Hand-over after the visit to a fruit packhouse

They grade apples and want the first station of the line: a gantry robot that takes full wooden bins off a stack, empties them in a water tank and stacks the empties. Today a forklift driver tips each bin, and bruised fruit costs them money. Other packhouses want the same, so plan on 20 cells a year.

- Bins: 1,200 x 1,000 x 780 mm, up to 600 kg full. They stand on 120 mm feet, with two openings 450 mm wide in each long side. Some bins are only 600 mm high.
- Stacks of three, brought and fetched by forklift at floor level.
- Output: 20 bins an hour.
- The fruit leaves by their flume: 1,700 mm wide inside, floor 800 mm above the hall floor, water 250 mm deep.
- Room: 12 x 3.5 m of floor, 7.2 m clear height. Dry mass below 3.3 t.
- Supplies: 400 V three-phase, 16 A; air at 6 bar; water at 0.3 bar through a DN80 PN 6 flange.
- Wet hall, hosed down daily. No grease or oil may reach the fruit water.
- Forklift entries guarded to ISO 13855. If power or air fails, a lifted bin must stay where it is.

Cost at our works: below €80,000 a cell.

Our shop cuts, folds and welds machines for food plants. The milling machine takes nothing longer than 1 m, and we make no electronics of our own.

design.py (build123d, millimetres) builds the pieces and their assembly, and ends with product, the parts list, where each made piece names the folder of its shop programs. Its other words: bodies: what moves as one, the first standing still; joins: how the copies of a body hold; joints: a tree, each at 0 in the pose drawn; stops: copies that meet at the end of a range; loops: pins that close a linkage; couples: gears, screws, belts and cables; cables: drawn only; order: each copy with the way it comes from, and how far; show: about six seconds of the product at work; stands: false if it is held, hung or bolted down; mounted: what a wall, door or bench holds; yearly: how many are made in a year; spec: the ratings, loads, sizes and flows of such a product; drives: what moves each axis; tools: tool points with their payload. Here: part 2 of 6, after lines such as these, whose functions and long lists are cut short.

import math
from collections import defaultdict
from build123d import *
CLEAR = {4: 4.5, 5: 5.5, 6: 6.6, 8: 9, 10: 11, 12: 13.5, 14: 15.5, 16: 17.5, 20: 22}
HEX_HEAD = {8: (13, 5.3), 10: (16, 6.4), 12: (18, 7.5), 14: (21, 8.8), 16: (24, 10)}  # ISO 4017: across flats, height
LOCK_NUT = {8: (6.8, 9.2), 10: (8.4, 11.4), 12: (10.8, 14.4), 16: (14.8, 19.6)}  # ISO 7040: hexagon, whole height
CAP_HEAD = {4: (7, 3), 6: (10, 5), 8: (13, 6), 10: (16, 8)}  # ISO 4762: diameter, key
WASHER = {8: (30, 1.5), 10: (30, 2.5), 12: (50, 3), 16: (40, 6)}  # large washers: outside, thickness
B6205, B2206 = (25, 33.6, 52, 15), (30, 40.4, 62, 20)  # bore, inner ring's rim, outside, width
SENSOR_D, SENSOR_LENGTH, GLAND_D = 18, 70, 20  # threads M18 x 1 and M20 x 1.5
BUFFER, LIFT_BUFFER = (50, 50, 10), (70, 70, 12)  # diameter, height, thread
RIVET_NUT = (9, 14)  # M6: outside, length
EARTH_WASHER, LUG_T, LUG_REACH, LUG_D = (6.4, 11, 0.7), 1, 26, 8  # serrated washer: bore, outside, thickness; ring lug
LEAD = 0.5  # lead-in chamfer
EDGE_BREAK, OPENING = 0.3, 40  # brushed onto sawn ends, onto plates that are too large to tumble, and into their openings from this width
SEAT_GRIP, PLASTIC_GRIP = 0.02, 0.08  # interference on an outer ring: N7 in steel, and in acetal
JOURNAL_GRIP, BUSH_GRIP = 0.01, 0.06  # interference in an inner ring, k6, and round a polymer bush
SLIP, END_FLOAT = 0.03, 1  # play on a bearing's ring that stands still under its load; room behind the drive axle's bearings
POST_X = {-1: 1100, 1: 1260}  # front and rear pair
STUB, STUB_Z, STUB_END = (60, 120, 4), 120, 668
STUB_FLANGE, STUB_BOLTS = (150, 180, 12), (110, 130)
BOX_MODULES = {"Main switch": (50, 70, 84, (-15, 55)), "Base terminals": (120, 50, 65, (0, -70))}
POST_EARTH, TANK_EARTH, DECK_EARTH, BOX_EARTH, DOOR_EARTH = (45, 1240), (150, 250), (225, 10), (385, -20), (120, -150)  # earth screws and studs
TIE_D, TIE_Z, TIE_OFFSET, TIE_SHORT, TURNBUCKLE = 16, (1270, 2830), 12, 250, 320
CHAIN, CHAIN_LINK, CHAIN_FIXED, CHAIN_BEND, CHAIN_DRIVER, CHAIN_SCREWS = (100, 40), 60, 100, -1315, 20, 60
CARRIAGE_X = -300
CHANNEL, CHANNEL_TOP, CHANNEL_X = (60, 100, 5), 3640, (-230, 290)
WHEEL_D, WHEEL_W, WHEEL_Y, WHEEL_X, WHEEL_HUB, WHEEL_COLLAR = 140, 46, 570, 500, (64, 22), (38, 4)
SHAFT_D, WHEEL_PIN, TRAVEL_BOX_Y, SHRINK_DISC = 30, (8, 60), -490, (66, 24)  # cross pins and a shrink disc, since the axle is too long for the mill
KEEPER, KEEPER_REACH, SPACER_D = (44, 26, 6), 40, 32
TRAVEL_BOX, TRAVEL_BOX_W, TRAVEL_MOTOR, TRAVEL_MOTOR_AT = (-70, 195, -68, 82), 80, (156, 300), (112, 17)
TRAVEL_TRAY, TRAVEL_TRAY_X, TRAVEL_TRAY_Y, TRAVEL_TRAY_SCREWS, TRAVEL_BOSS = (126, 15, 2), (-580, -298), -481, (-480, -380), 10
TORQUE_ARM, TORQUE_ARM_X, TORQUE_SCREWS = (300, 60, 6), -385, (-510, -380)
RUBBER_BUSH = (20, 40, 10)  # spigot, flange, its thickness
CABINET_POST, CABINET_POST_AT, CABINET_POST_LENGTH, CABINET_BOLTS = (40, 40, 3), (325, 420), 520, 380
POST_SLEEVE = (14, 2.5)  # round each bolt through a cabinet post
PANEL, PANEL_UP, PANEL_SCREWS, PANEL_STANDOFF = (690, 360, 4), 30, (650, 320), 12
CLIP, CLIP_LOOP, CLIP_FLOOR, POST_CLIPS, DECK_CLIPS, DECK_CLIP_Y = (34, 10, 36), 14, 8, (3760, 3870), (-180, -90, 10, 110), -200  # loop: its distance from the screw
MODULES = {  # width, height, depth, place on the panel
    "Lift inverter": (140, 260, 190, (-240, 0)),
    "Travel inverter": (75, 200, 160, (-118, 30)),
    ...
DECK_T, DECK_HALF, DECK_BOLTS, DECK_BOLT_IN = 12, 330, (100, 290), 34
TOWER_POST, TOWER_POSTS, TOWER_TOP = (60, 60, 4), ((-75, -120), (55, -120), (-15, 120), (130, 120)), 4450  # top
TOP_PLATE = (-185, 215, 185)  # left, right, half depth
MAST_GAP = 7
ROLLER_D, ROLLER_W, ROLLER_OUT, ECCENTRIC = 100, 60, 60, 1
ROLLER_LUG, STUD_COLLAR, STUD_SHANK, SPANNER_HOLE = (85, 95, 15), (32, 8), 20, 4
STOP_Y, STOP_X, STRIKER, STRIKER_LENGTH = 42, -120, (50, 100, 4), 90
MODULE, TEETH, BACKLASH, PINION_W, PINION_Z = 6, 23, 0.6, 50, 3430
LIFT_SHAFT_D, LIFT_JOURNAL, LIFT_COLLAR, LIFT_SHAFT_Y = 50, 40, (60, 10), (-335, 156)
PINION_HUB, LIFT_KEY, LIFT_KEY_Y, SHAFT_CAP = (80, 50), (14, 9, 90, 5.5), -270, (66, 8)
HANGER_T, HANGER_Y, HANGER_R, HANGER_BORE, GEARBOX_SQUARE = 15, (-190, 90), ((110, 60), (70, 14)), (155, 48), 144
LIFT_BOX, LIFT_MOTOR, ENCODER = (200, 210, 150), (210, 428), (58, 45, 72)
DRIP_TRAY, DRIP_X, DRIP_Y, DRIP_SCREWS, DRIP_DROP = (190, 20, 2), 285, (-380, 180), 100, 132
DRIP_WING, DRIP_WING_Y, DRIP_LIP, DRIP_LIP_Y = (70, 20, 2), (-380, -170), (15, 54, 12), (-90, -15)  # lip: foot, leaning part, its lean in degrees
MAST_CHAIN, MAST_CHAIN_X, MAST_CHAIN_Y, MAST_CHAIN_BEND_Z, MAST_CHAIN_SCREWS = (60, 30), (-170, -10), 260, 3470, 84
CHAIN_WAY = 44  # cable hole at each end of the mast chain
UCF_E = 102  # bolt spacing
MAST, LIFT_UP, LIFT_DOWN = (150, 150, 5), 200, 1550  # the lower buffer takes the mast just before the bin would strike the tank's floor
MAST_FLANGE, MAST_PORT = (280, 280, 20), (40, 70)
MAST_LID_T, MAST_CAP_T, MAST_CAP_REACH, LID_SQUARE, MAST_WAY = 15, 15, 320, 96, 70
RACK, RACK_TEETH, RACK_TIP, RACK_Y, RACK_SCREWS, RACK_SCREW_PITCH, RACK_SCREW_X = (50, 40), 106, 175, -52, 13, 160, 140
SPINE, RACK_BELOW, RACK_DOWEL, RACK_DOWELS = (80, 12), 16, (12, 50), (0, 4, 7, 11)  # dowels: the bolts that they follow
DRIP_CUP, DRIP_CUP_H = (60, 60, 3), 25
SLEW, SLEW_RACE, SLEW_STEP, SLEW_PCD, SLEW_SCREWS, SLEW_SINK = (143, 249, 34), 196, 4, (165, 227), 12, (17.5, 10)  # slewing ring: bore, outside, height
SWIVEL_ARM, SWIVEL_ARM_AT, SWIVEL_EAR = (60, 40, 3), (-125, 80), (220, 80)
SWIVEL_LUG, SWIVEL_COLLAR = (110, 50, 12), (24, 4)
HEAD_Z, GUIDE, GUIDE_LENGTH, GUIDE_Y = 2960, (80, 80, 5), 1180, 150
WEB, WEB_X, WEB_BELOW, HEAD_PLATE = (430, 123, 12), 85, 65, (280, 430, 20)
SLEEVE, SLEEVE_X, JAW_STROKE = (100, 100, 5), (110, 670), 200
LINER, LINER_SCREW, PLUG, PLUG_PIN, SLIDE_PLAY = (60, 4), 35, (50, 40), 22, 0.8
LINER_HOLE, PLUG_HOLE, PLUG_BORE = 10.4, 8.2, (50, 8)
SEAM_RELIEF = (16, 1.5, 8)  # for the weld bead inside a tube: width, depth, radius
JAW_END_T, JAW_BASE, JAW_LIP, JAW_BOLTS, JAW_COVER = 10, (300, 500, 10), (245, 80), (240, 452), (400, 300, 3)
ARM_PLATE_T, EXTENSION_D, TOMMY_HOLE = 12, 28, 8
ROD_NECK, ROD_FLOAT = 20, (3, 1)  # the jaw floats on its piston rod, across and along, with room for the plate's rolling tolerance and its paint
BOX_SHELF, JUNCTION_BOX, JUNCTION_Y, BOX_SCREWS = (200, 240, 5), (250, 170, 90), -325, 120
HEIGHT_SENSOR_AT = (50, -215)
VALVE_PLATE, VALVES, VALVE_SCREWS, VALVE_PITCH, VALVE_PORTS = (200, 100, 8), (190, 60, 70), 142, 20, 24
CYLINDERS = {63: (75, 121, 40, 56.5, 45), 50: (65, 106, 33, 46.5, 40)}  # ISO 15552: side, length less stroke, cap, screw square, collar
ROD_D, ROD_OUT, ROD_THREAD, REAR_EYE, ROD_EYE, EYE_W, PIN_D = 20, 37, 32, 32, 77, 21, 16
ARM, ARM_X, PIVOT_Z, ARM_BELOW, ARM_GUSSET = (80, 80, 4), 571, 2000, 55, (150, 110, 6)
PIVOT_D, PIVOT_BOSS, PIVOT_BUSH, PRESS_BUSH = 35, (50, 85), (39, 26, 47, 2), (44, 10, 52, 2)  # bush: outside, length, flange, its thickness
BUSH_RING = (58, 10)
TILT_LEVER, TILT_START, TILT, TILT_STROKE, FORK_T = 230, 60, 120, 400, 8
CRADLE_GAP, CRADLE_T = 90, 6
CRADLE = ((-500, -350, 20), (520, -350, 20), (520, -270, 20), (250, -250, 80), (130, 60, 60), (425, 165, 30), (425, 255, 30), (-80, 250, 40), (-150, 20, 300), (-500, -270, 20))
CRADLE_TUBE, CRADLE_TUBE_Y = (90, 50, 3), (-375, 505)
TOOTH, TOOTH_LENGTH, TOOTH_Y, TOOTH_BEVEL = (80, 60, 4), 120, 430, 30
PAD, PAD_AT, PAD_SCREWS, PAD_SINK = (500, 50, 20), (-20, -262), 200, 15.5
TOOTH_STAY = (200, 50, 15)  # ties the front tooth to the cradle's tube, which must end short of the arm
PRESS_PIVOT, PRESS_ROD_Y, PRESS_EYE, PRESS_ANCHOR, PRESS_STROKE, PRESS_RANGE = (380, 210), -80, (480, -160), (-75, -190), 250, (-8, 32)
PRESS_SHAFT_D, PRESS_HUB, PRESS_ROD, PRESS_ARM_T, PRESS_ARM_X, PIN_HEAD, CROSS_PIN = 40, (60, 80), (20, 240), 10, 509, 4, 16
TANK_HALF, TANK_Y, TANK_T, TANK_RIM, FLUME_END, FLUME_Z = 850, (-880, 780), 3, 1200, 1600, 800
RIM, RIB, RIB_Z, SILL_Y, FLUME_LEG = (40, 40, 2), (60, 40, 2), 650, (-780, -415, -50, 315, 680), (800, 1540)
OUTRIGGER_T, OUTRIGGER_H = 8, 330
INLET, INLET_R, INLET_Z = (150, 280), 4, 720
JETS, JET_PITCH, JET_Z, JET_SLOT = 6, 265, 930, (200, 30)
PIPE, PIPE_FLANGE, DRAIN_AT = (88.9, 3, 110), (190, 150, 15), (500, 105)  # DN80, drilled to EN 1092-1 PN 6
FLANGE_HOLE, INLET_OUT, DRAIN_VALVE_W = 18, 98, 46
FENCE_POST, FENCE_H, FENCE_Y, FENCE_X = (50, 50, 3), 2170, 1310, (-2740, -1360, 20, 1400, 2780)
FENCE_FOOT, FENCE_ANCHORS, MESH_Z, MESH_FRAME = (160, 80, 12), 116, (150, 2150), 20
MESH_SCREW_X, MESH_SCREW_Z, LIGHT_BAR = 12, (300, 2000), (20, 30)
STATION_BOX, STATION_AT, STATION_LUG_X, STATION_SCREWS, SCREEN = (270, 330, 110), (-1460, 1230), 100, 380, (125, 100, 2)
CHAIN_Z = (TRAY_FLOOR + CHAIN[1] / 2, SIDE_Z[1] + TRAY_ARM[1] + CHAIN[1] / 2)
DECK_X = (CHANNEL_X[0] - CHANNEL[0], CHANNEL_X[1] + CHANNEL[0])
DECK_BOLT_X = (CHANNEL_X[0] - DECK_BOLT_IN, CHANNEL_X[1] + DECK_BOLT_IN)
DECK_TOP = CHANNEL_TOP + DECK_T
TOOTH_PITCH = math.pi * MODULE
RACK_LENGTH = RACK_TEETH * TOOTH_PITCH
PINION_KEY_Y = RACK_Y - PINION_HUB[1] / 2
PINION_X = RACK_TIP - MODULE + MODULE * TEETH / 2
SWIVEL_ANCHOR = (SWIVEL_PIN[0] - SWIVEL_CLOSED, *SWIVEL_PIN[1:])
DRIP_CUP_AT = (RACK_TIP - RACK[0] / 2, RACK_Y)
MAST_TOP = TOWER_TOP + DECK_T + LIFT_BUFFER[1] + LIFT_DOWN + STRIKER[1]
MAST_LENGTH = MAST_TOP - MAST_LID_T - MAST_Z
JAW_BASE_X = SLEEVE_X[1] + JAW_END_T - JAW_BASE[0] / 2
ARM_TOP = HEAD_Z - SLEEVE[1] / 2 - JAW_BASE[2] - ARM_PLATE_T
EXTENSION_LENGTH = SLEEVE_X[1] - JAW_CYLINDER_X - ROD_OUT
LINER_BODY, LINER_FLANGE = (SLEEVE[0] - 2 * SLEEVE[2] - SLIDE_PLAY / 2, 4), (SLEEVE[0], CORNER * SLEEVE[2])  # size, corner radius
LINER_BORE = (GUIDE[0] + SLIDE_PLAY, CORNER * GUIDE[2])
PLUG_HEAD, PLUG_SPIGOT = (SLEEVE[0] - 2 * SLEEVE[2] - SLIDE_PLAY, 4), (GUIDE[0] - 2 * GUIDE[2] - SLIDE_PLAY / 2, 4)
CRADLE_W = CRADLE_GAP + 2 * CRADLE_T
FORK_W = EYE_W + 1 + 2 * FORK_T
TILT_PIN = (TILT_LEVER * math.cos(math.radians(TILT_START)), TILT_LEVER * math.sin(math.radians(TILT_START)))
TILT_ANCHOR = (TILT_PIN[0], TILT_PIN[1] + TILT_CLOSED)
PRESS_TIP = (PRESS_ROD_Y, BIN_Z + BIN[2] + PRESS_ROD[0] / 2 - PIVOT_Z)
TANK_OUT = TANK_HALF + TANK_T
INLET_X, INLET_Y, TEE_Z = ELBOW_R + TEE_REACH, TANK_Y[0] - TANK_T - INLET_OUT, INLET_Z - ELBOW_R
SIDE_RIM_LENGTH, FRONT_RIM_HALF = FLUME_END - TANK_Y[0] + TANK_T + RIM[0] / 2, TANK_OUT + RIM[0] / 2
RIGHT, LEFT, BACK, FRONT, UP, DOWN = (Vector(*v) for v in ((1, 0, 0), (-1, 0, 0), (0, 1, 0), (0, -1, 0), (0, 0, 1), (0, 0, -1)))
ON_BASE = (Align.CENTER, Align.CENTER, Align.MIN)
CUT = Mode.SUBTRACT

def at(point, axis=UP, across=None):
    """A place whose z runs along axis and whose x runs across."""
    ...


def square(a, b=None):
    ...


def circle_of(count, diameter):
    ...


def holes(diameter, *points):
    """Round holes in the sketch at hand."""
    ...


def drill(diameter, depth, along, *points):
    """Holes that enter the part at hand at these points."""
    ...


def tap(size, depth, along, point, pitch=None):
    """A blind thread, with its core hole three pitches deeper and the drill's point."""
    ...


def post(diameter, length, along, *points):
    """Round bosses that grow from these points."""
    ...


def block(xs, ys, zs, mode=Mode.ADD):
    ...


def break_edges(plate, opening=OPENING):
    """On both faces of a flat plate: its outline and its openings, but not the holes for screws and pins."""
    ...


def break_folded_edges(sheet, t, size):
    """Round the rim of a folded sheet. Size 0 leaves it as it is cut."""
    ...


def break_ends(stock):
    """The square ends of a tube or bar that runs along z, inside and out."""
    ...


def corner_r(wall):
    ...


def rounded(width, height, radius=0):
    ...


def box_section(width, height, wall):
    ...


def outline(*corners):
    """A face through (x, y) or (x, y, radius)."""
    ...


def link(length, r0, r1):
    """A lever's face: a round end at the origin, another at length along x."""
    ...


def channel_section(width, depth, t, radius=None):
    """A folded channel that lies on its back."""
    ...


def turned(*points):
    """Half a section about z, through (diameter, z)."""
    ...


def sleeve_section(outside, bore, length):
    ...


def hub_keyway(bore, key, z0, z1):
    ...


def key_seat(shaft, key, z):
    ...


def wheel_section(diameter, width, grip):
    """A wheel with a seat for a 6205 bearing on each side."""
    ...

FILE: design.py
def make_post_sleeve():
    with BuildPart() as tube:
        Cylinder(POST_SLEEVE[0] / 2, CABINET_POST[0])
        Cylinder(POST_SLEEVE[0] / 2 - POST_SLEEVE[1], CABINET_POST[0], mode=CUT)
    return tube.part


def module_screws(name):
    """Where the screws of these modules stand on the panel."""
    _, height, _, *places = (MODULES | BOX_MODULES)[name]
    return [(u, v + s * (height / 2 + 7)) for u, v in places for s in (-1, 1)]


def make_panel():
    with BuildPart() as plate:
        with BuildSketch():
            RectangleRounded(*PANEL[:2], 6)
            holes(CLEAR[8], *square(*PANEL_SCREWS))
            holes(4, *[p for name in MODULES for p in module_screws(name)])
        extrude(amount=PANEL[2] / 2, both=True)
        break_edges(plate)
    return plate.part


# ---------------------------------------------------------------- tower and lift drive
def mast_opening():
    a, notch = MAST[0] / 2 + MAST_GAP, RACK_Y + RACK[1] / 2 + SPINE[1] + MAST_GAP
    return outline((-a, -a, 8), (RACK_TIP + MAST_GAP, -a, 8), (RACK_TIP + MAST_GAP, notch, 8), (a, notch, 8), (a, a, 8), (-a, a, 8))


def make_deck():
    (x0, x1), a, slot = DECK_X, DECK_HALF, MAST_CHAIN_X[1]
    near = MAST_CHAIN_Y - MAST_CHAIN[0] / 2 - 12
    with BuildPart() as plate:
        with BuildSketch():
            add(outline((x0, -a, 20), (x1, -a, 20), (x1, a, 20), (slot + 30, a, 8), (slot + 30, near, 8), (slot - 30, near, 8), (slot - 30, a, 8), (x0, a, 20)))
            add(mast_opening(), mode=CUT)
            holes(CLEAR[12], *[(x, s * y) for x in DECK_BOLT_X for y in DECK_BOLTS for s in (-1, 1)])
            holes(LIFT_BUFFER[2], (STOP_X, STOP_Y))
            holes(6, *[(MAST_CHAIN_X[0], MAST_CHAIN_Y + s * MAST_CHAIN_SCREWS / 2) for s in (-1, 1)])
            holes(CHAIN_WAY, (MAST_CHAIN_X[0], MAST_CHAIN_Y))
            holes(6, DECK_EARTH)
            holes(4, *[(x, DECK_CLIP_Y) for x in DECK_CLIPS])
        extrude(amount=DECK_T / 2, both=True)
        break_edges(plate)
    return plate.part


def make_top_plate():
    x0, x1, a = TOP_PLATE
    with BuildPart() as plate:
        with BuildSketch():
            add(outline((x0, -a, 25), (x1, -a, 25), (x1, a, 25), (x0, a, 25)))
            add(mast_opening(), mode=CUT)
            holes(LIFT_BUFFER[2], (STOP_X, STOP_Y))
            holes(CLEAR[10], *TOWER_POSTS)
        extrude(amount=DECK_T / 2, both=True)
        break_edges(plate)
    return plate.part


def make_tower_post():
    with BuildPart() as tube:
        extrude(box_section(*TOWER_POST), TOWER_TOP - DECK_TOP)
    return tube.part


def make_roller_lug():
    a, b, t = ROLLER_LUG[0] / 2, *ROLLER_LUG[1:]
    with BuildPart() as plate:
        with BuildSketch():
            add(outline((-a, 0), (a, 0), (a, b, 35), (-a, b, 35)))
            holes(STUD_SHANK, (0, ROLLER_OUT))
        extrude(amount=t / 2, both=True)
    return plate.part


def make_roller_stud():
    """The collar sits on z = 0. The shank stands off the journal's axis, so that turning the stud sets the roller."""
    (collar, high), journal, shank = STUD_COLLAR, B6205[0] - SLIP, STUD_SHANK - 0.03
    top, neck, end = high + ROLLER_W - LEAD, 4 - ROLLER_LUG[2], -ROLLER_LUG[2] - 23
    with BuildPart() as stud:
        revolve(turned((0, 0), (collar, 0), (collar, high), (journal, high), (journal, top - LEAD), (journal - 1, top), (0, top)))
        revolve(Pos(ECCENTRIC, 0) * turned((0, end), (13.2, end), (16, end + 1.4), (16, neck), (shank - 1, neck), (shank, neck + LEAD), (shank, 0), (0, 0)), Axis((ECCENTRIC, 0, 0), UP))
        tap(8, 18, DOWN, (0, 0, top))
        drill(SPANNER_HOLE, collar, RIGHT, (-collar / 2, 0, high / 2))  # for a pin spanner DIN 1810 B
    return stud.part


def make_mast_roller():
    with BuildPart() as roller:
        revolve(wheel_section(ROLLER_D, ROLLER_W, PLASTIC_GRIP))
    return roller.part


def make_roller_spacer():
    with BuildPart() as ring:
        revolve(sleeve_section(SPACER_D, B6205[0] + 0.2, ROLLER_W - 2 * B6205[3]))
    return ring.part


def hanger_outline(radius, corner):
    """About the pinion's axis: it hangs from the deck and passes under the cross channel."""
    top, edge, under = CHANNEL_TOP - PINION_Z, CHANNEL_X[1] - PINION_X - 6, CHANNEL_TOP - CHANNEL[1] - PINION_Z - 6
    return outline((-radius, top), (-radius, -radius, corner), (radius, -radius, corner), (radius, under, 8), (edge, under, 8), (edge, top))


def make_gearbox_hanger():
    with BuildPart() as plate:
        with BuildSketch():
            add(hanger_outline(*HANGER_R[0]))
            holes(HANGER_BORE[0], (0, 0))
            holes(CLEAR[14], *square(GEARBOX_SQUARE))
        extrude(amount=HANGER_T / 2, both=True)
        break_edges(plate)
    return plate.part


def make_bearing_hanger():
    with BuildPart() as plate:
        with BuildSketch():
            add(hanger_outline(*HANGER_R[1]))
            holes(HANGER_BORE[1], (0, 0))
            holes(14, *square(UCF_E))
        extrude(amount=HANGER_T / 2, both=True)
    return plate.part


def make_lift_shaft():
    """Its z is the robot's y."""
    (z0, z1), d, j = LIFT_SHAFT_Y, LIFT_SHAFT_D - 0.02, LIFT_JOURNAL
    a = RACK_Y + PINION_W / 2
    b, c = a + LIFT_COLLAR[1], HANGER_Y[1] - 5
    with BuildPart() as shaft:
        revolve(turned((0, z0), (d - 2, z0), (d, z0 + 1), (d, a), (LIFT_COLLAR[0], a), (LIFT_COLLAR[0], b), (d, b), (d, c - 5), (j, c), (j, z1 - 1), (j - 2, z1), (0, z1)))
        tap(16, 32, UP, (0, 0, z0))
        for z in (PINION_KEY_Y, LIFT_KEY_Y):
            extrude(key_seat(LIFT_SHAFT_D, LIFT_KEY, z), LIFT_KEY[1], mode=CUT)
    return shaft.part


def involute_gap():
    """The room between two teeth, about +x."""
    pitch, angle = MODULE * TEETH / 2, math.radians(20)
    base, root, tip = pitch * math.cos(angle), pitch - 1.25 * MODULE, pitch + 1.1 * MODULE
    half = (TOOTH_PITCH + 2 * BACKLASH) / (4 * pitch) - (math.tan(angle) - angle)
    radii = [base + (tip - base) * (k / 6) ** 2 for k in range(7)]
    flank = [(r * math.cos(t), r * math.sin(t)) for r in radii for p in [math.acos(base / r)] for t in [half + math.tan(p) - p]]
    foot = (root - 0.05, root * math.sin(half))
    with BuildSketch() as gap:
        with BuildLine():
            Spline(*flank)
            Line(flank[0], foot)
            mirror(about=Plane.XZ)
            for x, y in (foot, flank[-1]):
                Line((x, y), (x, -y))
        make_face()
        fillet(gap.vertices().group_by(Axis.X)[0], MODULE / 2)
    return gap.sketch


def pinion_blank(bore):
    """The teeth run from z = 0 up; the hub lies below."""
    tip, (hub, reach), c = MODULE * (TEETH + 2), PINION_HUB, LEAD
    return turned((bore + 2 * c, -reach), (hub - 2, -reach), (hub, 1 - reach), (hub, 0), (tip - 2 * c, 0), (tip, c), (tip, PINION_W - c), (tip - 2 * c, PINION_W),
                  (bore + 2 * c, PINION_W), (bore, PINION_W - c), (bore, c - reach))


def make_pinion():
    with BuildPart() as gear:
        revolve(pinion_blank(LIFT_SHAFT_D))
        with BuildSketch():
            with PolarLocations(0, TEETH, start_angle=180 / TEETH):
                add(involute_gap())
        extrude(amount=PINION_W, mode=CUT)
        hub_keyway(LIFT_SHAFT_D, LIFT_KEY, -PINION_HUB[1], PINION_W)
    return gear.part


def make_pinion_spacer():
    with BuildPart() as ring:
        revolve(sleeve_section(LIFT_COLLAR[0] + 4, LIFT_SHAFT_D + 0.2, RACK_Y - PINION_W / 2 - PINION_HUB[1] - HANGER_Y[0]))
    return ring.part


def make_shaft_cap():
    with BuildPart() as plate:
        with BuildSketch():
            Circle(SHAFT_CAP[0] / 2)
            holes(CLEAR[16], (0, 0))
        extrude(amount=SHAFT_CAP[1] / 2, both=True)
    return plate.part


def make_drip_tray(edge_break=EDGE_BREAK):
    """Lies under gearbox, pinion and bearing. Its z is the robot's y; the screws draw it tight against the gearbox's bosses."""
    with BuildPart() as sheet:
        extrude(Pos(0, 0, DRIP_Y[0]) * channel_section(*DRIP_TRAY), DRIP_Y[1] - DRIP_Y[0])
        break_folded_edges(sheet, DRIP_TRAY[2], edge_break)
        drill(CLEAR[8], DRIP_TRAY[2], BACK, *[(DRIP_X - PINION_X, 0, HANGER_Y[0] - LIFT_BOX[2] / 2 + s * DRIP_SCREWS / 2) for s in (-1, 1)])
    return sheet.part


def tray_end(width, deep, t):
    a = width / 2
    with BuildPart() as sheet:
        extrude(outline((-a, deep), (-a, 0, 2 * t), (a, 0, 2 * t), (a, deep)), t / 2, both=True)
    return sheet.part


def make_drip_tray_end():
    return tray_end(*DRIP_TRAY)


def make_drip_wing(edge_break=EDGE_BREAK):
    """Lies beside the tray, under the rest of the gearbox. Its z is the robot's y."""
    with BuildPart() as sheet:
        extrude(channel_section(*DRIP_WING), DRIP_WING_Y[1] - DRIP_WING_Y[0])
        break_folded_edges(sheet, DRIP_WING[2], edge_break)
    return sheet.part


def make_drip_wing_end():
    return tray_end(*DRIP_WING)


def make_drip_lip():
    """Its foot lies on the inside of the tray's wall; the rest leans out as far as the cup under the rack."""
    (foot, long, lean), t, top = DRIP_LIP, DRIP_TRAY[2], DRIP_TRAY[1] + 1
    x, turn = DRIP_TRAY[0] / 2 - t, math.radians(lean)
    u, v = math.sin(turn), math.cos(turn)
    with BuildPart() as strip:
        extrude(outline((x, top - foot), (x, top), (x + long * u, top + long * v), (x + long * u - t * v, top + long * v + t * u), (x - t, top + t * math.tan(turn / 2)), (x - t, top - foot)),
                DRIP_LIP_Y[1] - DRIP_LIP_Y[0])
    return strip.part


def make_travel_drip_tray(edge_break=EDGE_BREAK):
    """Lies under the travel gearbox. Its z is the robot's x; the screws draw it tight against the gearbox's bosses."""
    (x0, x1), t = TRAVEL_TRAY_X, TRAVEL_TRAY[2]
    with BuildPart() as sheet:
        extrude(channel_section(*TRAVEL_TRAY), x1 - x0)
        break_folded_edges(sheet, t, edge_break)
        drill(CLEAR[6], t, BACK, *[(TRAVEL_BOX_Y - TRAVEL_TRAY_Y, 0, x - x0) for x in TRAVEL_TRAY_SCREWS])
    return sheet.part


def make_travel_tray_end():
    return tray_end(*TRAVEL_TRAY)


# ---------------------------------------------------------------- mast
def make_mast():
    with BuildPart() as tube:
        extrude(box_section(*MAST), MAST_LENGTH)
        break_ends(tube)
        drill(MAST_PORT[0], MAST[2], FRONT, (0, MAST[1] / 2, MAST_PORT[1]))
    return tube.part


def make_mast_flange():
    """One ear carries the swivel cylinder's arm, the other the cup under the rack."""
    a, (reach, width), cup = MAST_FLANGE[0] / 2, SWIVEL_EAR, DRIP_CUP[0] / 2 + 5
    (x, y), arm = DRIP_CUP_AT, SWIVEL_ARM_AT[1]
    with BuildPart() as plate:
        with BuildSketch():
            add(outline((-a, -a, 20), (a, -a, 20), (a, y - cup, 10), (x + cup, y - cup, 10), (x + cup, y + cup, 10), (a, y + cup, 10), (a, a, 20), (20 - a, a, 20),
                        (-a, arm + width / 2, 10), (-reach, arm + width / 2, 10), (-reach, arm - width / 2, 10), (-a, arm - width / 2, 10)))
            holes(CLEAR[10], *circle_of(SLEW_SCREWS, SLEW_PCD[1]))
            holes(MAST_WAY, (0, 0))
        extrude(amount=MAST_FLANGE[2] / 2, both=True)
        break_edges(plate)
    return plate.part


def make_drip_cup():
    with BuildPart() as tube:
        extrude(box_section(*DRIP_CUP), DRIP_CUP_H)
        break_ends(tube)
    return tube.part


def make_swivel_arm():
    with BuildPart() as tube:
        extrude(box_section(*SWIVEL_ARM), SWIVEL_ARM_AT[0] - SWIVEL_ANCHOR[0] + SWIVEL_LUG[1] / 2)
        break_ends(tube)
    return tube.part


def make_swivel_lug():
    """About its pin; the welded end lies toward +x."""
    reach, width, t = SWIVEL_LUG
    with BuildPart() as plate:
        with BuildSketch():
            add(outline((0, -width / 2), (reach, -width / 2, 5), (reach, width / 2, 5), (0, width / 2)))
            Circle(width / 2)
            holes(CLEAR[12], (0, 0))
        extrude(amount=t / 2, both=True)
    return plate.part


def make_swivel_pin():
    """Its collar bears on the lug at z = 0; a washer and a screw keep the cylinder's eye on it."""
    (collar, high), d, end = SWIVEL_COLLAR, PIN_D - 0.05, -SWIVEL_LUG[2] - 18
    top = high + EYE_W + 1
    with BuildPart() as pin:
        revolve(turned((0, end), (9.6, end), (12, end + 1.2), (12, 0), (collar, 0), (collar, high), (d, high), (d, top - LEAD), (d - 1, top), (0, top)))
        tap(8, 18, DOWN, (0, 0, top))
    return pin.part


def make_mast_lid():
    with BuildPart() as plate:
        with BuildSketch():
            RectangleRounded(MAST[0] - 2, MAST[1] - 2, corner_r(MAST[2]))
            holes(12, *square(LID_SQUARE))
            holes(MAST_WAY, (0, 0))
        extrude(amount=MAST_LID_T / 2, both=True)
    return plate.part


def make_mast_cap():
    a, ear = MAST[0] / 2, MAST[0] / 2 + STRIKER_LENGTH + 8
    with BuildPart() as plate:
        with BuildSketch():
            add(outline((-a, -a, 10), (a, -a, 10), (a, MAST_CAP_REACH, 25), (-a, MAST_CAP_REACH, 25), (-a, 2 * STOP_Y, 20), (-ear, 2 * STOP_Y, 10), (-ear, 0, 10), (-a, 0, 20)))
            holes(CLEAR[12], *square(LID_SQUARE))
            holes(MAST_WAY, (0, 0))
            holes(CHAIN_WAY, (MAST_CHAIN_X[1], MAST_CHAIN_Y))
            holes(6, *[(MAST_CHAIN_X[1], MAST_CHAIN_Y + s * MAST_CHAIN_SCREWS / 2) for s in (-1, 1)])
        extrude(amount=MAST_CAP_T / 2, both=True)
        break_edges(plate)
    return plate.part


def make_striker():
    with BuildPart() as tube:
        extrude(box_section(*STRIKER), STRIKER_LENGTH - 1)
        break_ends(tube)
    return tube.part


def rack_screws():
    return [RACK_LENGTH / 2 + (k - (RACK_SCREWS - 1) / 2) * RACK_SCREW_PITCH for k in range(RACK_SCREWS)]


def rack_dowels():
    """The rack is set parallel to the mast's far face, on which the roller behind it runs, and is then reamed together with the spine."""
    return [rack_screws()[k] + RACK_SCREW_PITCH / 2 for k in RACK_DOWELS]


def make_spine():
    with BuildPart() as bar:
        Box(*SPINE, round(RACK_LENGTH), align=ON_BASE)
        break_ends(bar)
        drill(10, SPINE[1], BACK, *[(RACK_SCREW_X - MAST[0] / 2 - SPINE[0] / 2, -SPINE[1] / 2, z) for z in rack_screws()])
        drill(RACK_DOWEL[0], SPINE[1], BACK, *[(RACK_SCREW_X - MAST[0] / 2 - SPINE[0] / 2, -SPINE[1] / 2, z) for z in rack_dowels()])
    return bar.part


def make_rack():
    """Along x, teeth toward +y, pitch line on y = 0; it ends in half gaps."""
    slope = math.tan(math.radians(20))
    root, tip = TOOTH_PITCH / 4 - 1.25 * MODULE * slope, TOOTH_PITCH / 4 + MODULE * slope
    with BuildPart() as rack:
        block((0.1, RACK_LENGTH - 0.1), (MODULE - RACK[0], MODULE), (-RACK[1] / 2, RACK[1] / 2))
        with BuildSketch():
            with Locations(*[(k * TOOTH_PITCH, 0) for k in range(RACK_TEETH + 1)]):
                Polygon((-root, -1.25 * MODULE), (root, -1.25 * MODULE), (tip, MODULE), (-tip, MODULE), align=None)
        extrude(amount=RACK[1] / 2, both=True, mode=CUT)
        drill(CLEAR[10], RACK[1], UP, *[(x, RACK_SCREW_X - RACK_TIP + MODULE, -RACK[1] / 2) for x in rack_screws()])
        drill(RACK_DOWEL[0], RACK[1], UP, *[(x, RACK_SCREW_X - RACK_TIP + MODULE, -RACK[1] / 2) for x in rack_dowels()])
    return rack.part


# ---------------------------------------------------------------- gripper head and jaws
def make_guide_tube():
    with BuildPart() as tube:
        extrude(box_section(*GUIDE), GUIDE_LENGTH / 2, both=True)
        drill(8, GUIDE[0], RIGHT, *[(-GUIDE[0] / 2, 0, s * (GUIDE_LENGTH / 2 - PLUG_PIN)) for s in (-1, 1)])
    return tube.part


def make_head_web():
    a, top = WEB[0] / 2, WEB[1] - WEB_BELOW
    _, _, _, screws, collar = CYLINDERS[63]
    with BuildPart() as plate:
        with BuildSketch():
            add(outline((-a, -WEB_BELOW), (a, -WEB_BELOW), (a, top), (-a, top)))
            with Locations((-GUIDE_Y, 0), (GUIDE_Y, 0)):
                RectangleRounded(GUIDE[0] + 0.4, GUIDE[1] + 0.4, corner_r(GUIDE[2]), mode=CUT)
            holes(collar + 0.4, (0, 0))
            holes(CLEAR[8], *square(screws))
        extrude(amount=WEB[2] / 2, both=True)
        break_edges(plate)
    return plate.part


def make_head_plate():
    with BuildPart() as plate:
        with BuildSketch():
            RectangleRounded(*HEAD_PLATE[:2], 20)
            holes(10, *circle_of(SLEW_SCREWS, SLEW_PCD[0]))
            holes(MAST_WAY, (0, 0))
        extrude(amount=HEAD_PLATE[2] / 2, both=True)
        break_edges(plate)
    return plate.part


def make_box_shelf():
    with BuildPart() as plate:
        with BuildSketch():
            RectangleRounded(*BOX_SHELF[:2], 10)
            holes(CLEAR[6], *[(s * BOX_SCREWS / 2, -25) for s in (-1, 1)])
            holes(SENSOR_D, (HEIGHT_SENSOR_AT[0], HEIGHT_SENSOR_AT[1] - JUNCTION_Y - 25))
        extrude(amount=BOX_SHELF[2] / 2, both=True)
    return plate.part


def make_valve_plate():
    with BuildPart() as plate:
        with BuildSketch():
            RectangleRounded(*VALVE_PLATE[:2], 6)
            holes(6, *[(s * VALVE_SCREWS / 2, 0) for s in (-1, 1)])
        extrude(amount=VALVE_PLATE[2] / 2, both=True)
    return plate.part


def make_sleeve():
    with BuildPart() as tube:
        extrude(box_section(*SLEEVE), SLEEVE_X[1] - SLEEVE_X[0])
        drill(10, SLEEVE[2], LEFT, (SLEEVE[0] / 2, 0, LINER_SCREW))
    return tube.part


def pad_section(size, radius):
    return rounded(size, size, radius)


def seam_relief(size):
    """In the face at -x, where the tube's seam is laid."""
    width, deep, radius = SEAM_RELIEF
    with BuildSketch() as relief:
        with Locations((deep - radius - size / 2, 0)):
            SlotCenterToCenter(width, 2 * radius, rotation=90)
    return relief.sketch


def make_liner():
    with BuildPart() as liner:
        extrude(pad_section(*LINER_BODY), LINER[0])
        extrude(pad_section(*LINER_FLANGE), -LINER[1])
        extrude(pad_section(*LINER_BORE), LINER[0], both=True, mode=CUT)
        chamfer(liner.faces().sort_by(Axis.Z)[-1].edges(), 1)
        extrude(seam_relief(LINER_BODY[0]), LINER[0], mode=CUT)
        drill(LINER_HOLE, LINER_BODY[0] / 2, LEFT, (LINER_BODY[0] / 2, 0, LINER_SCREW))
    return liner.part


def make_slide_plug():
    with BuildPart() as plug:
        extrude(pad_section(*PLUG_HEAD), PLUG[0])
        extrude(pad_section(*PLUG_SPIGOT), -PLUG[1])
        chamfer([e for f in (plug.faces().sort_by(Axis.Z)[k] for k in (0, -1)) for e in f.edges()], 1)
        extrude(pad_section(*PLUG_BORE), PLUG[0], both=True, mode=CUT)
        extrude(seam_relief(PLUG_HEAD[0]), PLUG[0], mode=CUT)
        extrude(seam_relief(PLUG_SPIGOT[0]), -PLUG[1], mode=CUT)
        drill(PLUG_HOLE, PLUG_SPIGOT[0], RIGHT, (-PLUG_SPIGOT[0] / 2, 0, -PLUG_PIN))
    return plug.part


def make_jaw_end():
    with BuildPart() as plate:
        with BuildSketch():
            RectangleRounded(2 * GUIDE_Y + SLEEVE[0], SLEEVE[1], corner_r(SLEEVE[2]))
            holes(ROD_NECK + ROD_FLOAT[0], (0, 0))
        extrude(amount=JAW_END_T / 2, both=True)
        break_edges(plate)
    return plate.part


def make_jaw_base():
    """Two lips run on under the sleeves."""
    a, b, (reach, w) = JAW_BASE[0] / 2, JAW_BASE[1] / 2, JAW_LIP
    half = [(a, b, 15), (-a - reach, b, 15), (-a - reach, b - w, 15), (-a, b - w, 15)]
    with BuildPart() as plate:
        with BuildSketch():
            add(outline(*half, *[(x, -y, r) for x, y, r in half[::-1]]))
            with Locations((-30, 0)):
                RectangleRounded(170, 160, 30, mode=CUT)
            holes(CLEAR[12], *square(*JAW_BOLTS))
        extrude(amount=JAW_BASE[2] / 2, both=True)
        break_edges(plate)
    return plate.part


def make_jaw_cover():
    with BuildPart() as plate:
        with BuildSketch():
            RectangleRounded(*JAW_COVER[:2], 8)
        extrude(amount=JAW_COVER[2] / 2, both=True)
        break_edges(plate)
    return plate.part


def make_rod_extension():
    """The nut draws its washer onto the neck, not onto the jaw."""
    d, a, b = EXTENSION_D, EXTENSION_LENGTH, EXTENSION_LENGTH + JAW_END_T + ROD_FLOAT[1]
    top = b + WASHER[16][1] + 23
    with BuildPart() as bar:
        revolve(turned((0, 0), (d - 2, 0), (d, 1), (d, a), (ROD_NECK, a), (ROD_NECK, b), (16, b), (16, top - 1.4), (13.2, top), (0, top)))
        tap(16, ROD_THREAD + 4, UP, (0, 0, 0), 1.5)  # ISO 15552 rod thread
        drill(TOMMY_HOLE, d, RIGHT, (-d / 2, 0, a - d))  # to hold it while its threads are tightened
    return bar.part


# ---------------------------------------------------------------- arms, cradles and hold-downs
def make_arm_plate():
    a, b = JAW_BASE[0] / 2, JAW_BASE[1] / 2
    with BuildPart() as plate:
        with BuildSketch():
            RectangleRounded(2 * a, 2 * b, 15)
            holes(CLEAR[12], *square(*JAW_BOLTS))
            holes(30, (ARM_X - JAW_BASE_X, 0))
        extrude(amount=ARM_PLATE_T / 2, both=True)
        break_edges(plate)
    return plate.part


def make_arm():
    with BuildPart() as tube:
        extrude(box_section(*ARM), ARM_TOP - PIVOT_Z + ARM_BELOW)
        break_ends(tube)
        drill(PIVOT_BOSS[0], ARM[0], RIGHT, (-ARM[0] / 2, 0, ARM_BELOW))
    return tube.part


def make_arm_gusset():
    a, b, t = ARM_GUSSET
    with BuildPart() as plate:
        extrude(outline((0, 0), (0, -b), (25, -b), (a, -40, 15), (a, 0)), t / 2, both=True)
    return plate.part


def make_tilt_lug():
    """About the cylinder's upper pin."""
    back, top = ARM[1] / 2 - TILT_ANCHOR[0], ARM_TOP - PIVOT_Z - TILT_ANCHOR[1]
    with BuildPart() as plate:
        with BuildSketch():
            add(outline((back, top), (back, -20), (24, -20, 18), (24, top)))
            holes(PIN_D, (0, 0))
        extrude(amount=FORK_T / 2, both=True)
    return plate.part


def make_pivot_boss():
    with BuildPart() as boss:
        revolve(sleeve_section(PIVOT_BOSS[0] - 0.1, PIVOT_BUSH[0], PIVOT_BOSS[1]))
    return boss.part


def cradle_plate(pad):
    with BuildPart() as plate:
        with BuildSketch():
            add(outline(*CRADLE))
            holes(PIVOT_D, (0, 0))
            holes(BUSH_RING[0] + 0.1, PRESS_PIVOT)
            holes(PIN_D, TILT_PIN, PRESS_ANCHOR)
            if pad:
                holes(6, *[(PAD_AT[0] + k * PAD_SCREWS, PAD_AT[1]) for k in (-1, 0, 1)])
        extrude(amount=CRADLE_T / 2, both=True)
        break_edges(plate)
    return plate.part


def make_inner_cradle_plate():
    return cradle_plate(True)


def make_outer_cradle_plate():
    return cradle_plate(False)


def make_bush_ring():
    with BuildPart() as ring:
        revolve(sleeve_section(BUSH_RING[0], PRESS_BUSH[0], BUSH_RING[1]))
    return ring.part


def make_cradle_tube():
    with BuildPart() as tube:
        extrude(box_section(*CRADLE_TUBE), CRADLE_TUBE_Y[1] - CRADLE_TUBE_Y[0])
        break_ends(tube)
    return tube.part


def make_tooth():
    """Its tip is cut back on top, as a lead-in under the bin's floor."""
    with BuildPart() as tube:
        extrude(box_section(*TOOTH), 2 * TOOTH_LENGTH)
        split(bisect_by=Plane((0, 0, TOOTH_LENGTH), z_dir=(0, -math.sin(math.radians(TOOTH_BEVEL)), math.cos(math.radians(TOOTH_BEVEL)))), keep=Keep.BOTTOM)
    return tube.part


def make_tooth_stay():
    with BuildPart() as bar:
        Box(*TOOTH_STAY)
    return bar.part


def make_pad():
    with BuildPart() as pad:
        Box(*PAD)
        with Locations(*[(k * PAD_SCREWS, 0, PAD[2] / 2) for k in (-1, 0, 1)]):
            CounterSinkHole(CLEAR[6] / 2, PAD_SINK / 2, PAD[2], 90)
    return pad.part

def headed_pin(diameter, length, thread):
    """The head bears on z = 0; a washer and a screw keep the far end."""
    d, head = diameter - 0.05, diameter + 8
    with BuildPart() as pin:
        revolve(turned((0, -PIN_HEAD), (head - 1, -PIN_HEAD), (head, LEAD - PIN_HEAD), (head, 0), (d, 0), (d, length - 1), (d - 1, length), (0, length)))
        tap(thread, 2 * thread + 2, DOWN, (0, 0, length))
    return pin.part


def make_pivot_pin():
    return headed_pin(PIVOT_D, CRADLE_W, 12)


def make_long_pin():
    return headed_pin(PIN_D, CRADLE_W, 8)


def make_short_pin():
    return headed_pin(PIN_D, FORK_W, 8)


def make_eye_spacer():
    with BuildPart() as ring:
        revolve(sleeve_section(PIN_D + 8, PIN_D + 0.2, (CRADLE_GAP - EYE_W - 1) / 2))
    return ring.part


def make_hold_down_shaft():
    """The collar's seat on the inner bush is z = 0; the lever is welded on the spigot below it."""
    d, top = PRESS_SHAFT_D - 0.05, CRADLE_W + 2 * PRESS_BUSH[3] + 0.5
    under = PRESS_ARM_X + PRESS_ARM_T / 2 - (ARM_X - CRADLE_W / 2 - PRESS_BUSH[3])
    end = under - PRESS_ARM_T + 2
    with BuildPart() as shaft:
        revolve(turned((0, end), (d - 1, end), (d, end + LEAD), (d, under), (PRESS_BUSH[2], under), (PRESS_BUSH[2], 0), (d, 0), (d, top - 1), (d - 1, top), (0, top)))
        tap(12, 26, DOWN, (0, 0, top))
        drill(CROSS_PIN, PRESS_SHAFT_D, RIGHT, (-PRESS_SHAFT_D / 2, 0, CRADLE_W / 2 + PRESS_BUSH[3]))
    return shaft.part


def make_hold_down_hub():
    with BuildPart() as hub:
        revolve(sleeve_section(PRESS_HUB[0], PRESS_SHAFT_D, PRESS_HUB[1]))
        drill(CROSS_PIN, PRESS_HUB[0], RIGHT, (-PRESS_HUB[0] / 2, 0, PRESS_HUB[1] / 2))
    return hub.part


def make_hold_down_leg():
    length = math.dist(PRESS_PIVOT, PRESS_EYE)
    with BuildPart() as plate:
        with BuildSketch():
            add(link(length, 42, 20))
            holes(PRESS_HUB[0] + 0.2, (0, 0))
            holes(PIN_D, (length, 0))
        extrude(amount=FORK_T / 2, both=True)
        break_edges(plate)
    return plate.part


def make_hold_down_arm():
    length = math.dist(PRESS_PIVOT, PRESS_TIP)
    with BuildPart() as plate:
        with BuildSketch():
            add(link(length, 36, 20))
            holes(PRESS_SHAFT_D + 0.2, (0, 0))
            holes(PRESS_ROD[0] + 0.2, (length, 0))
        extrude(amount=PRESS_ARM_T / 2, both=True)
        break_edges(plate)
    return plate.part


def make_hold_down_rod():
    d, length = PRESS_ROD
    with BuildPart() as rod:
        Cylinder(d / 2, length, align=ON_BASE)
        chamfer(rod.edges().filter_by(GeomType.CIRCLE), 1.5)
    return rod.part


# ---------------------------------------------------------------- tank and fence
def make_tank_side():
    (y0, y1), low = TANK_Y, RIB[1]
    with BuildPart() as sheet:
        extrude(outline((y0 - TANK_T, low), (y1 + TANK_T, low), (y1 + TANK_T, FLUME_Z - TANK_T), (FLUME_END, FLUME_Z - TANK_T), (FLUME_END, TANK_RIM), (y0 - TANK_T, TANK_RIM)), TANK_T / 2, both=True)
        break_edges(sheet)
    return sheet.part


def make_tank_front():
    with BuildPart() as sheet:
        with BuildSketch():
            add(outline((-TANK_HALF, RIB[1]), (TANK_HALF, RIB[1]), (TANK_HALF, TANK_RIM), (-TANK_HALF, TANK_RIM)))
            with Locations((0, JET_Z)):
                with GridLocations(JET_PITCH, 0, JETS, 1):
                    SlotOverall(*JET_SLOT, mode=CUT)
            holes(PIPE[0] - 2 * PIPE[1], DRAIN_AT)
        extrude(amount=TANK_T / 2, both=True)
        break_edges(sheet)
    return sheet.part


def make_tank_back():
    with BuildPart() as sheet:
        Box(2 * TANK_HALF, FLUME_Z - TANK_T - RIB[1], TANK_T)
        break_edges(sheet)
    return sheet.part


def make_tank_floor():
    with BuildPart() as sheet:
        Box(2 * TANK_HALF, (TANK_Y[1] - TANK_Y[0]) / 2, TANK_T)
    return sheet.part


def make_flume_floor():  # the flume beyond its mouth belongs to the grading line
    with BuildPart() as sheet:
        Box(2 * TANK_HALF, FLUME_END - TANK_Y[1], TANK_T)
        break_edges(sheet)
    return sheet.part


def make_tank_sill():
    with BuildPart() as tube:
        extrude(box_section(*RIB), TANK_OUT, both=True)
        break_ends(tube)
    return tube.part


def make_tank_rib():
    with BuildPart() as tube:
        extrude(box_section(*RIB), TANK_Y[1] - TANK_Y[0])
        break_ends(tube)
    return tube.part


def make_flume_leg():
    with BuildPart() as tube:
        extrude(box_section(*RIB), FLUME_Z - TANK_T - RIB[1])
        break_ends(tube)
    return tube.part


def make_side_rim():
    with BuildPart() as tube:
        extrude(Pos(0, 0, -RIM[0]) * box_section(*RIM), SIDE_RIM_LENGTH + RIM[0])
        split(bisect_by=Plane((0, 0, 0), z_dir=(1, 0, 1)), keep=Keep.TOP)
        break_ends(tube)
    return tube.part


def make_front_rim():
    with BuildPart() as tube:
        extrude(box_section(*RIM), FRONT_RIM_HALF + RIM[0], both=True)
        for s in (-1, 1):
            split(bisect_by=Plane((0, 0, s * FRONT_RIM_HALF), z_dir=(-1, 0, s)), keep=Keep.BOTTOM)
    return tube.part


def make_inlet_box():
    """Lies on its back; the flange at +x is its floor, with the two inlets."""
    with BuildPart() as sheet:
        extrude(channel_section(INLET[1], INLET[0], TANK_T, INLET_R), TANK_HALF - 2 * TANK_T, both=True)
        drill(PIPE[0] - 2 * PIPE[1], TANK_T, LEFT, *[(INLET[1] / 2, INLET[0] - INLET_OUT, s * INLET_X) for s in (-1, 1)])
    return sheet.part


def make_inlet_end():
    a = INLET[1] / 2
    with BuildPart() as sheet:
        extrude(outline((-a, INLET[0]), (-a, 0, INLET_R + TANK_T), (a, 0, INLET_R + TANK_T), (a, INLET[0])), TANK_T / 2, both=True)
    return sheet.part


def make_pipe_stub():
    with BuildPart() as pipe:
        Cylinder(PIPE[0] / 2, PIPE[2], align=ON_BASE)
        drill(PIPE[0] - 2 * PIPE[1], PIPE[2], UP, (0, 0, 0))
    return pipe.part


def make_pipe_flange():
    with BuildPart() as plate:
        with BuildSketch():
            Circle(PIPE_FLANGE[0] / 2)
            holes(PIPE[0] - 2 * PIPE[1], (0, 0))
            holes(FLANGE_HOLE, *circle_of(4, PIPE_FLANGE[1]))
        extrude(amount=PIPE_FLANGE[2] / 2, both=True)
    return plate.part


def outrigger(side):
    """Ties the tank's wall to a post's stub."""
    middle = POST_X[side] - TANK_OUT
    reach, top = middle + STUB_FLANGE[0] / 2, STUB_Z + STUB_FLANGE[1] / 2
    with BuildPart() as plate:
        with BuildSketch():
            add(outline((0, 0), (reach, 0), (reach, top, 15), (30, OUTRIGGER_H), (0, OUTRIGGER_H)))
            holes(CLEAR[12], *[(middle + u, STUB_Z + v) for u, v in square(*STUB_BOLTS)])
            if side > 0:
                holes(6, TANK_EARTH)
        extrude(amount=OUTRIGGER_T / 2, both=True)
        break_edges(plate)
    return plate.part


def make_front_outrigger():
    return outrigger(-1)


def make_rear_outrigger():
    return outrigger(1)


def fence_post(station):
    a, t, low = FENCE_POST[1] / 2, FENCE_POST[2], FENCE_FOOT[2]
    with BuildPart() as tube:
        extrude(box_section(*FENCE_POST), FENCE_H - low)
        break_ends(tube)
        drill(RIVET_NUT[0], t, FRONT, *[(s * MESH_SCREW_X, a, z - low) for s in (-1, 1) for z in MESH_SCREW_Z])
        if station:
            drill(RIVET_NUT[0], t, BACK, *[(0, -a, STATION_AT[1] + s * STATION_SCREWS / 2 - low) for s in (-1, 1)])
    return tube.part


def make_fence_post():
    return fence_post(False)


def make_station_post():
    return fence_post(True)


def make_fence_foot():
    with BuildPart() as plate:
        with BuildSketch():
            SlotOverall(*FENCE_FOOT[:2])
            holes(CLEAR[12], *[(k * FENCE_ANCHORS / 2, 0) for k in (-1, 0, 1)])
        extrude(amount=FENCE_FOOT[2] / 2, both=True)
    return plate.part


# ---------------------------------------------------------------- standard parts
def shank(size, length):
    with Locations((0, 0, -length / 2)):
        Cylinder(size / 2, length)


def hexagon(flats):
    with BuildSketch() as face:
        RegularPolygon(flats / 2, 6, major_radius=False)
    return face.sketch


def make_bolt(size, length):
    with BuildPart() as bolt:
        extrude(hexagon(HEX_HEAD[size][0]), HEX_HEAD[size][1])
        shank(size, length)
    return bolt.part


def make_cap_screw(size, length):
    with BuildPart() as screw:
        Cylinder(CAP_HEAD[size][0] / 2, size, align=ON_BASE)
        shank(size, length)
        extrude(Pos(0, 0, size) * hexagon(CAP_HEAD[size][1]), -0.55 * size, mode=CUT)
    return screw.part


def make_sunk_screw(length):
    with BuildPart() as screw:
        revolve(turned((0, -length), (6, -length), (6, -3.72), (13.44, 0), (0, 0)))
        extrude(hexagon(4), -2.5, mode=CUT)
    return screw.part


def make_nut(size):
    flats, (high, whole) = HEX_HEAD[size][0], LOCK_NUT[size]
    with BuildPart() as nut:
        extrude(hexagon(flats), high)
        Cylinder(0.45 * flats, whole, align=ON_BASE)
        drill(size, whole, UP, (0, 0, 0))
    return nut.part


def make_washer(size):
    with BuildPart() as washer:
        Cylinder(WASHER[size][0] / 2, WASHER[size][1], align=ON_BASE)
        drill(size + 0.5, WASHER[size][1], UP, (0, 0, 0))
    return washer.part


def make_anchor(size, length):
    # A wedge anchor with its washer and nut; the length that is set in the concrete is not drawn
    with BuildPart() as anchor:
        Cylinder(0.92 * size, 0.15 * size, align=ON_BASE)
        extrude(hexagon(1.5 * size), 1.05 * size)
        Cylinder(size / 2, 2 * size, align=ON_BASE)
        shank(size, length)
    return anchor.part


def make_dowel(diameter, length):
    with BuildPart() as pin:
        Cylinder(diameter / 2, length, align=ON_BASE)
        chamfer(pin.edges().filter_by(GeomType.CIRCLE), LEAD)
    return pin.part


def make_key(width, height, length, seat):
    with BuildPart() as key:
        with BuildSketch():
            SlotOverall(length, width)
        extrude(amount=height)
    return key.part


def make_ring(bore, outside, width):
    with BuildPart() as ring:
        Cylinder(outside / 2, width, align=ON_BASE)
        drill(bore, width, UP, (0, 0, 0))
    return ring.part


def make_inner_ring(bearing):
    return make_ring(bearing[0], bearing[1], bearing[3])


def make_outer_ring(bearing):
    return make_ring(bearing[1] + 0.1, bearing[2], bearing[3])


def make_bush(bore, outside, length, flange, t):
    """The flange bears on z = 0."""
    with BuildPart() as bush:
        revolve(turned((bore + 0.06, t - length), (outside + BUSH_GRIP, t - length), (outside + BUSH_GRIP, 0), (flange, 0), (flange, t), (bore + 0.06, t)))
    return bush.part


def make_buffer(diameter, height, thread, stud):
    with BuildPart() as buffer:
        Cylinder(diameter / 2, height, align=ON_BASE)
        fillet(buffer.edges().sort_by(Axis.Z)[-1], 5)
        shank(thread, stud)
    return buffer.part


def make_rubber_bush():
    """Its flange bears on the torque arm at z = 0."""
    spigot, flange, t = RUBBER_BUSH
    with BuildPart() as bush:
        revolve(turned((12.5, -2), (spigot, -2), (spigot, 0), (flange, 0), (flange, t), (12.5, t)))
    return bush.part


def make_sensor():
    """Its sensing face is z = 0."""
    with BuildPart() as sensor:
        shank(SENSOR_D, SENSOR_LENGTH - 10)
        shank(12, SENSOR_LENGTH)
    return sensor.part


def make_sensor_nut():
    with BuildPart() as nut:
        extrude(hexagon(24), 4)
        drill(SENSOR_D, 4, UP, (0, 0, 0))
    return nut.part


def make_earth_lug():
    """Its ring lies on z = 0; the cable leaves along x."""
    with BuildPart() as lug:
        with BuildSketch():
            Circle(6)
            Rectangle(LUG_REACH / 2 + 1, LUG_D - 2, align=(Align.MIN, Align.CENTER))
            holes(EARTH_WASHER[0], (0, 0))
        extrude(amount=LUG_T)
        post(LUG_D, LUG_REACH / 2, RIGHT, (LUG_REACH / 2, 0, LUG_D / 2))
    return lug.part


def make_cable_clip():
    """Its screw is at the origin; the cables run along x."""
    w, long, high = CLIP
    with BuildPart() as clip:
        extrude(Plane.YZ.offset(CLIP_LOOP) * Pos(0, high / 2) * rounded(w, high, 5), long / 2, both=True)
        extrude(Plane.YZ.offset(CLIP_LOOP) * Pos(0, (CLIP_FLOOR + high - 2) / 2) * rounded(w - 4, high - 2 - CLIP_FLOOR, 3), long / 2, both=True, mode=CUT)
        block((-7, CLIP_LOOP), (-7, 7), (0, 3))
        drill(CLEAR[4], 3, UP, (0, 0, 0))
    return clip.part


def make_gland():
    with BuildPart() as gland:
        extrude(hexagon(24), 16)
        Cylinder(10.5, 26, align=ON_BASE)
        shank(GLAND_D, 9)
        drill(14, 35, UP, (0, 0, -9))
    return gland.part


def make_turnbuckle():
    stub, body = 70, TURNBUCKLE - 140
    with BuildPart() as buckle:
        Cylinder(TIE_D / 2, TURNBUCKLE, align=ON_BASE)
        block((-9, 9), (-9, 9), (stub + 55, stub + body - 55), CUT)
        post(27, 24, UP, (0, 0, stub), (0, 0, stub + body - 24))
        for s in (-1, 1):
            block((s * 10, s * 20), (-7, 7), (stub + 8, stub + body - 8))
    return buckle.part


# ---------------------------------------------------------------- bought units
def chain_links(path, width, height):
    """Two side bands and the cross bars of an energy chain, along a path in the XZ plane."""
    count = round(path.length / CHAIN_LINK)
    frames = [Plane(path @ (k / count), x_dir=path % (k / count), z_dir=BACK) for k in (n + 0.5 for n in range(count))]
    start = Plane(path @ 0, x_dir=BACK, z_dir=path % 0)
    for s in (-1, 1):
        sweep(start * Pos(s * (width / 2 - 3), 0) * rounded(6, height), path)
    with Locations(*[f * Pos(0, s * (height / 2 - 2.5)) for f in frames for s in (-1, 1)]):
        Box(CHAIN_LINK * 0.4, 3, width - 6)


def run_and_bend(a, b, c, way):
    middle = (Vector(b) + Vector(c)) / 2 + way * (math.dist(b, c) / 2)
    return Wire([Edge.make_line(a, b), Edge.make_three_point_arc(b, middle, c)])


def travel_bracket(x, z, screw):
    width, height = CHAIN
    block((x - 20, x + 20), (-width / 2, width / 2), (z - height / 2, z + height / 2))
    block((x - 20, x + 20), (6 - width / 2, width / 2 - 6), (z + 5 - height / 2, z + height / 2), CUT)
    drill(CLEAR[screw], 5, UP, *[(x, s * CHAIN_SCREWS / 2, z - height / 2) for s in (-1, 1)])


def mast_bracket(x, z):
    block((x - 20, x + 20), (-MAST_CHAIN_SCREWS / 2 - 10, MAST_CHAIN_SCREWS / 2 + 10), (z - 6, z))
    block((x - 11, x + 11), (6 - MAST_CHAIN[0] / 2, MAST_CHAIN[0] / 2 - 6), (z - 6, z), CUT)
    drill(CLEAR[6], 6, DOWN, *[(x, s * MAST_CHAIN_SCREWS / 2, z) for s in (-1, 1)])


def travel_path():
    """The whole chain, and the share of it that stays in the tray."""
    (low, high), end = CHAIN_Z, CARRIAGE_X + CHAIN_DRIVER - 20
    lower = run_and_bend((CHAIN_FIXED - 20, 0, low), (CHAIN_BEND, 0, low), (CHAIN_BEND, 0, high), LEFT)
    path = Wire([*lower.edges(), Edge.make_line((CHAIN_BEND, 0, high), (end, 0, high))])
    return path, (lower.length - (high - low)) / path.length


def make_travel_chain():
    path, share = travel_path()
    with BuildPart() as chain:
        chain_links(path.trim(0, share), *CHAIN)
        travel_bracket(CHAIN_FIXED, CHAIN_Z[0], 8)
    return chain.part


def make_travel_chain_run():
    path, share = travel_path()
    with BuildPart() as chain:
        chain_links(path.trim(share, 1), *CHAIN)
        travel_bracket(CARRIAGE_X + CHAIN_DRIVER, CHAIN_Z[1], 6)
    return chain.part


def make_mast_chain():
    (x0, x1), z = MAST_CHAIN_X, MAST_CHAIN_BEND_Z
    with BuildPart() as chain:
        chain_links(run_and_bend((x0, 0, CHANNEL_TOP - 6), (x0, 0, z), (x1, 0, z), DOWN), *MAST_CHAIN)
        mast_bracket(x0, CHANNEL_TOP)
    return chain.part


def make_mast_chain_run():
    x = MAST_CHAIN_X[1]
    with BuildPart() as chain:
        chain_links(Wire([Edge.make_line((x, 0, MAST_CHAIN_BEND_Z), (x, 0, MAST_TOP - 6))]), *MAST_CHAIN)
        mast_bracket(x, MAST_TOP)
    return chain.part


def brake_motor(place, diameter, length, neck):
    """A finned motor with its brake under the fan cowl, along the z of place."""
    cowl = 0.38 * length
    with Locations(place):
        Cylinder(diameter / 3, neck, align=ON_BASE)
        with Locations((0, 0, neck)):
            Cylinder(diameter / 2 - 12, length - neck, align=ON_BASE)
            with PolarLocations(diameter / 2 - 8, 24, start_angle=7.5):
                Box(14, 3, length - neck - cowl, align=ON_BASE)
        with Locations((0, 0, length - cowl)):
            Cylinder(diameter / 2, cowl, align=ON_BASE)
        with Locations((0, 0, length)):
            with PolarLocations(0.37 * diameter, 12):
                Box(0.14 * diameter, 0.07 * diameter, 6, mode=CUT)


def hollow_shaft(bore, outside, length):
    Cylinder(outside / 2, length, align=ON_BASE)
    post(outside + 12, 20, UP, (0, 0, length / 2 - 10))
    drill(bore + 0.03, length, UP, (0, 0, 0))


def make_travel_gearmotor():
    """Origin on the output's axis, in the middle of the gear case."""
    (x0, x1, z0, z1), a, (mx, mz) = TRAVEL_BOX, TRAVEL_BOX_W / 2, TRAVEL_MOTOR_AT
    with BuildPart() as case:
        extrude(Plane.XZ * outline((x0, z0, 45), (x1, z0, 45), (x1, z1, 20), (x0, z1, 20)), a, both=True)
        brake_motor(at((mx, a, mz), BACK), *TRAVEL_MOTOR, 10)
        extrude(Pos(mx, a + 70, mz + 60) * rounded(110, 110, 12), 105)
        post(26, 20, BACK, *[(mx + s * 25, a + 125, mz + 125) for s in (-1, 1)])
        drill(45.2, 2 * a, BACK, (0, -a, 0))
        drill(57.4, 20.4, BACK, (0, -10.2, 0))
        post(28, RUBBER_BUSH[2], UP, *[(x + WHEEL_X, 0, z1) for x in TORQUE_SCREWS])
        post(20, TRAVEL_BOSS, DOWN, *[(x + WHEEL_X, 0, z0) for x in TRAVEL_TRAY_SCREWS])
        drill(6, 16, UP, *[(x + WHEEL_X, 0, z0 - TRAVEL_BOSS) for x in TRAVEL_TRAY_SCREWS])
        drill(10, 24, DOWN, *[(x + WHEEL_X, 0, z1 + RUBBER_BUSH[2]) for x in TORQUE_SCREWS])
        drill(4, 12, FRONT, *[(mx + s * ENCODER[2] / 2, a + TRAVEL_MOTOR[1], mz) for s in (-1, 1)])
    return case.part


def make_travel_output():
    """With its shrink disc, drawn tight."""
    (disc, wide), end = SHRINK_DISC, TRAVEL_BOX_W + SHRINK_DISC[1]
    with BuildPart() as output:
        hollow_shaft(SHAFT_D, 45, TRAVEL_BOX_W)
        post(45, wide, UP, (0, 0, TRAVEL_BOX_W))
        post(disc, wide - 4, DOWN, (0, 0, end))
        drill(SHAFT_D - JOURNAL_GRIP, wide, DOWN, (0, 0, end))
        with Locations((0, 0, end)):
            with PolarLocations(disc / 2 - 7, 6):
                Cylinder(5, 4, align=ON_BASE)
    return output.part


def make_lift_gearmotor():
    """Origin on the output's axis, in the flange's face."""
    (a, b), deep, c = (v / 2 for v in LIFT_BOX[:2]), LIFT_BOX[2], 25
    y, end = -deep / 2 - 10, -a - LIFT_MOTOR[1]
    with BuildPart() as case:
        extrude(Plane.XZ * outline((c - a, -b), (a - c, -b), (a, c - b), (a, b - c), (a - c, b), (c - a, b), (-a, b - c), (-a, c - b)), deep)
        post(HANGER_BORE[0] - 0.3, 5, BACK, (0, 0, 0))
        brake_motor(at((-a, y, 0), LEFT), *LIFT_MOTOR, 30)
        extrude(Plane.XZ * Pos(-a - 130, 0, 80 - y) * rounded(130, 120, 12), 85)
        post(28, DRIP_DROP - b, DOWN, *[(0, (s * DRIP_SCREWS - deep) / 2, -b) for s in (-1, 1)])
        drill(70.2, deep + 5, FRONT, (0, 5, 0))
        drill(82.4, 20.4, BACK, (0, -deep / 2 - 10.2, 0))
        drill(14, 26, FRONT, *[(u, 0, v) for u, v in square(GEARBOX_SQUARE)])
        drill(8, 20, UP, *[(0, (s * DRIP_SCREWS - deep) / 2, -DRIP_DROP) for s in (-1, 1)])
        drill(4, 12, RIGHT, *[(end, y + s * ENCODER[2] / 2, 0) for s in (-1, 1)])
    return case.part
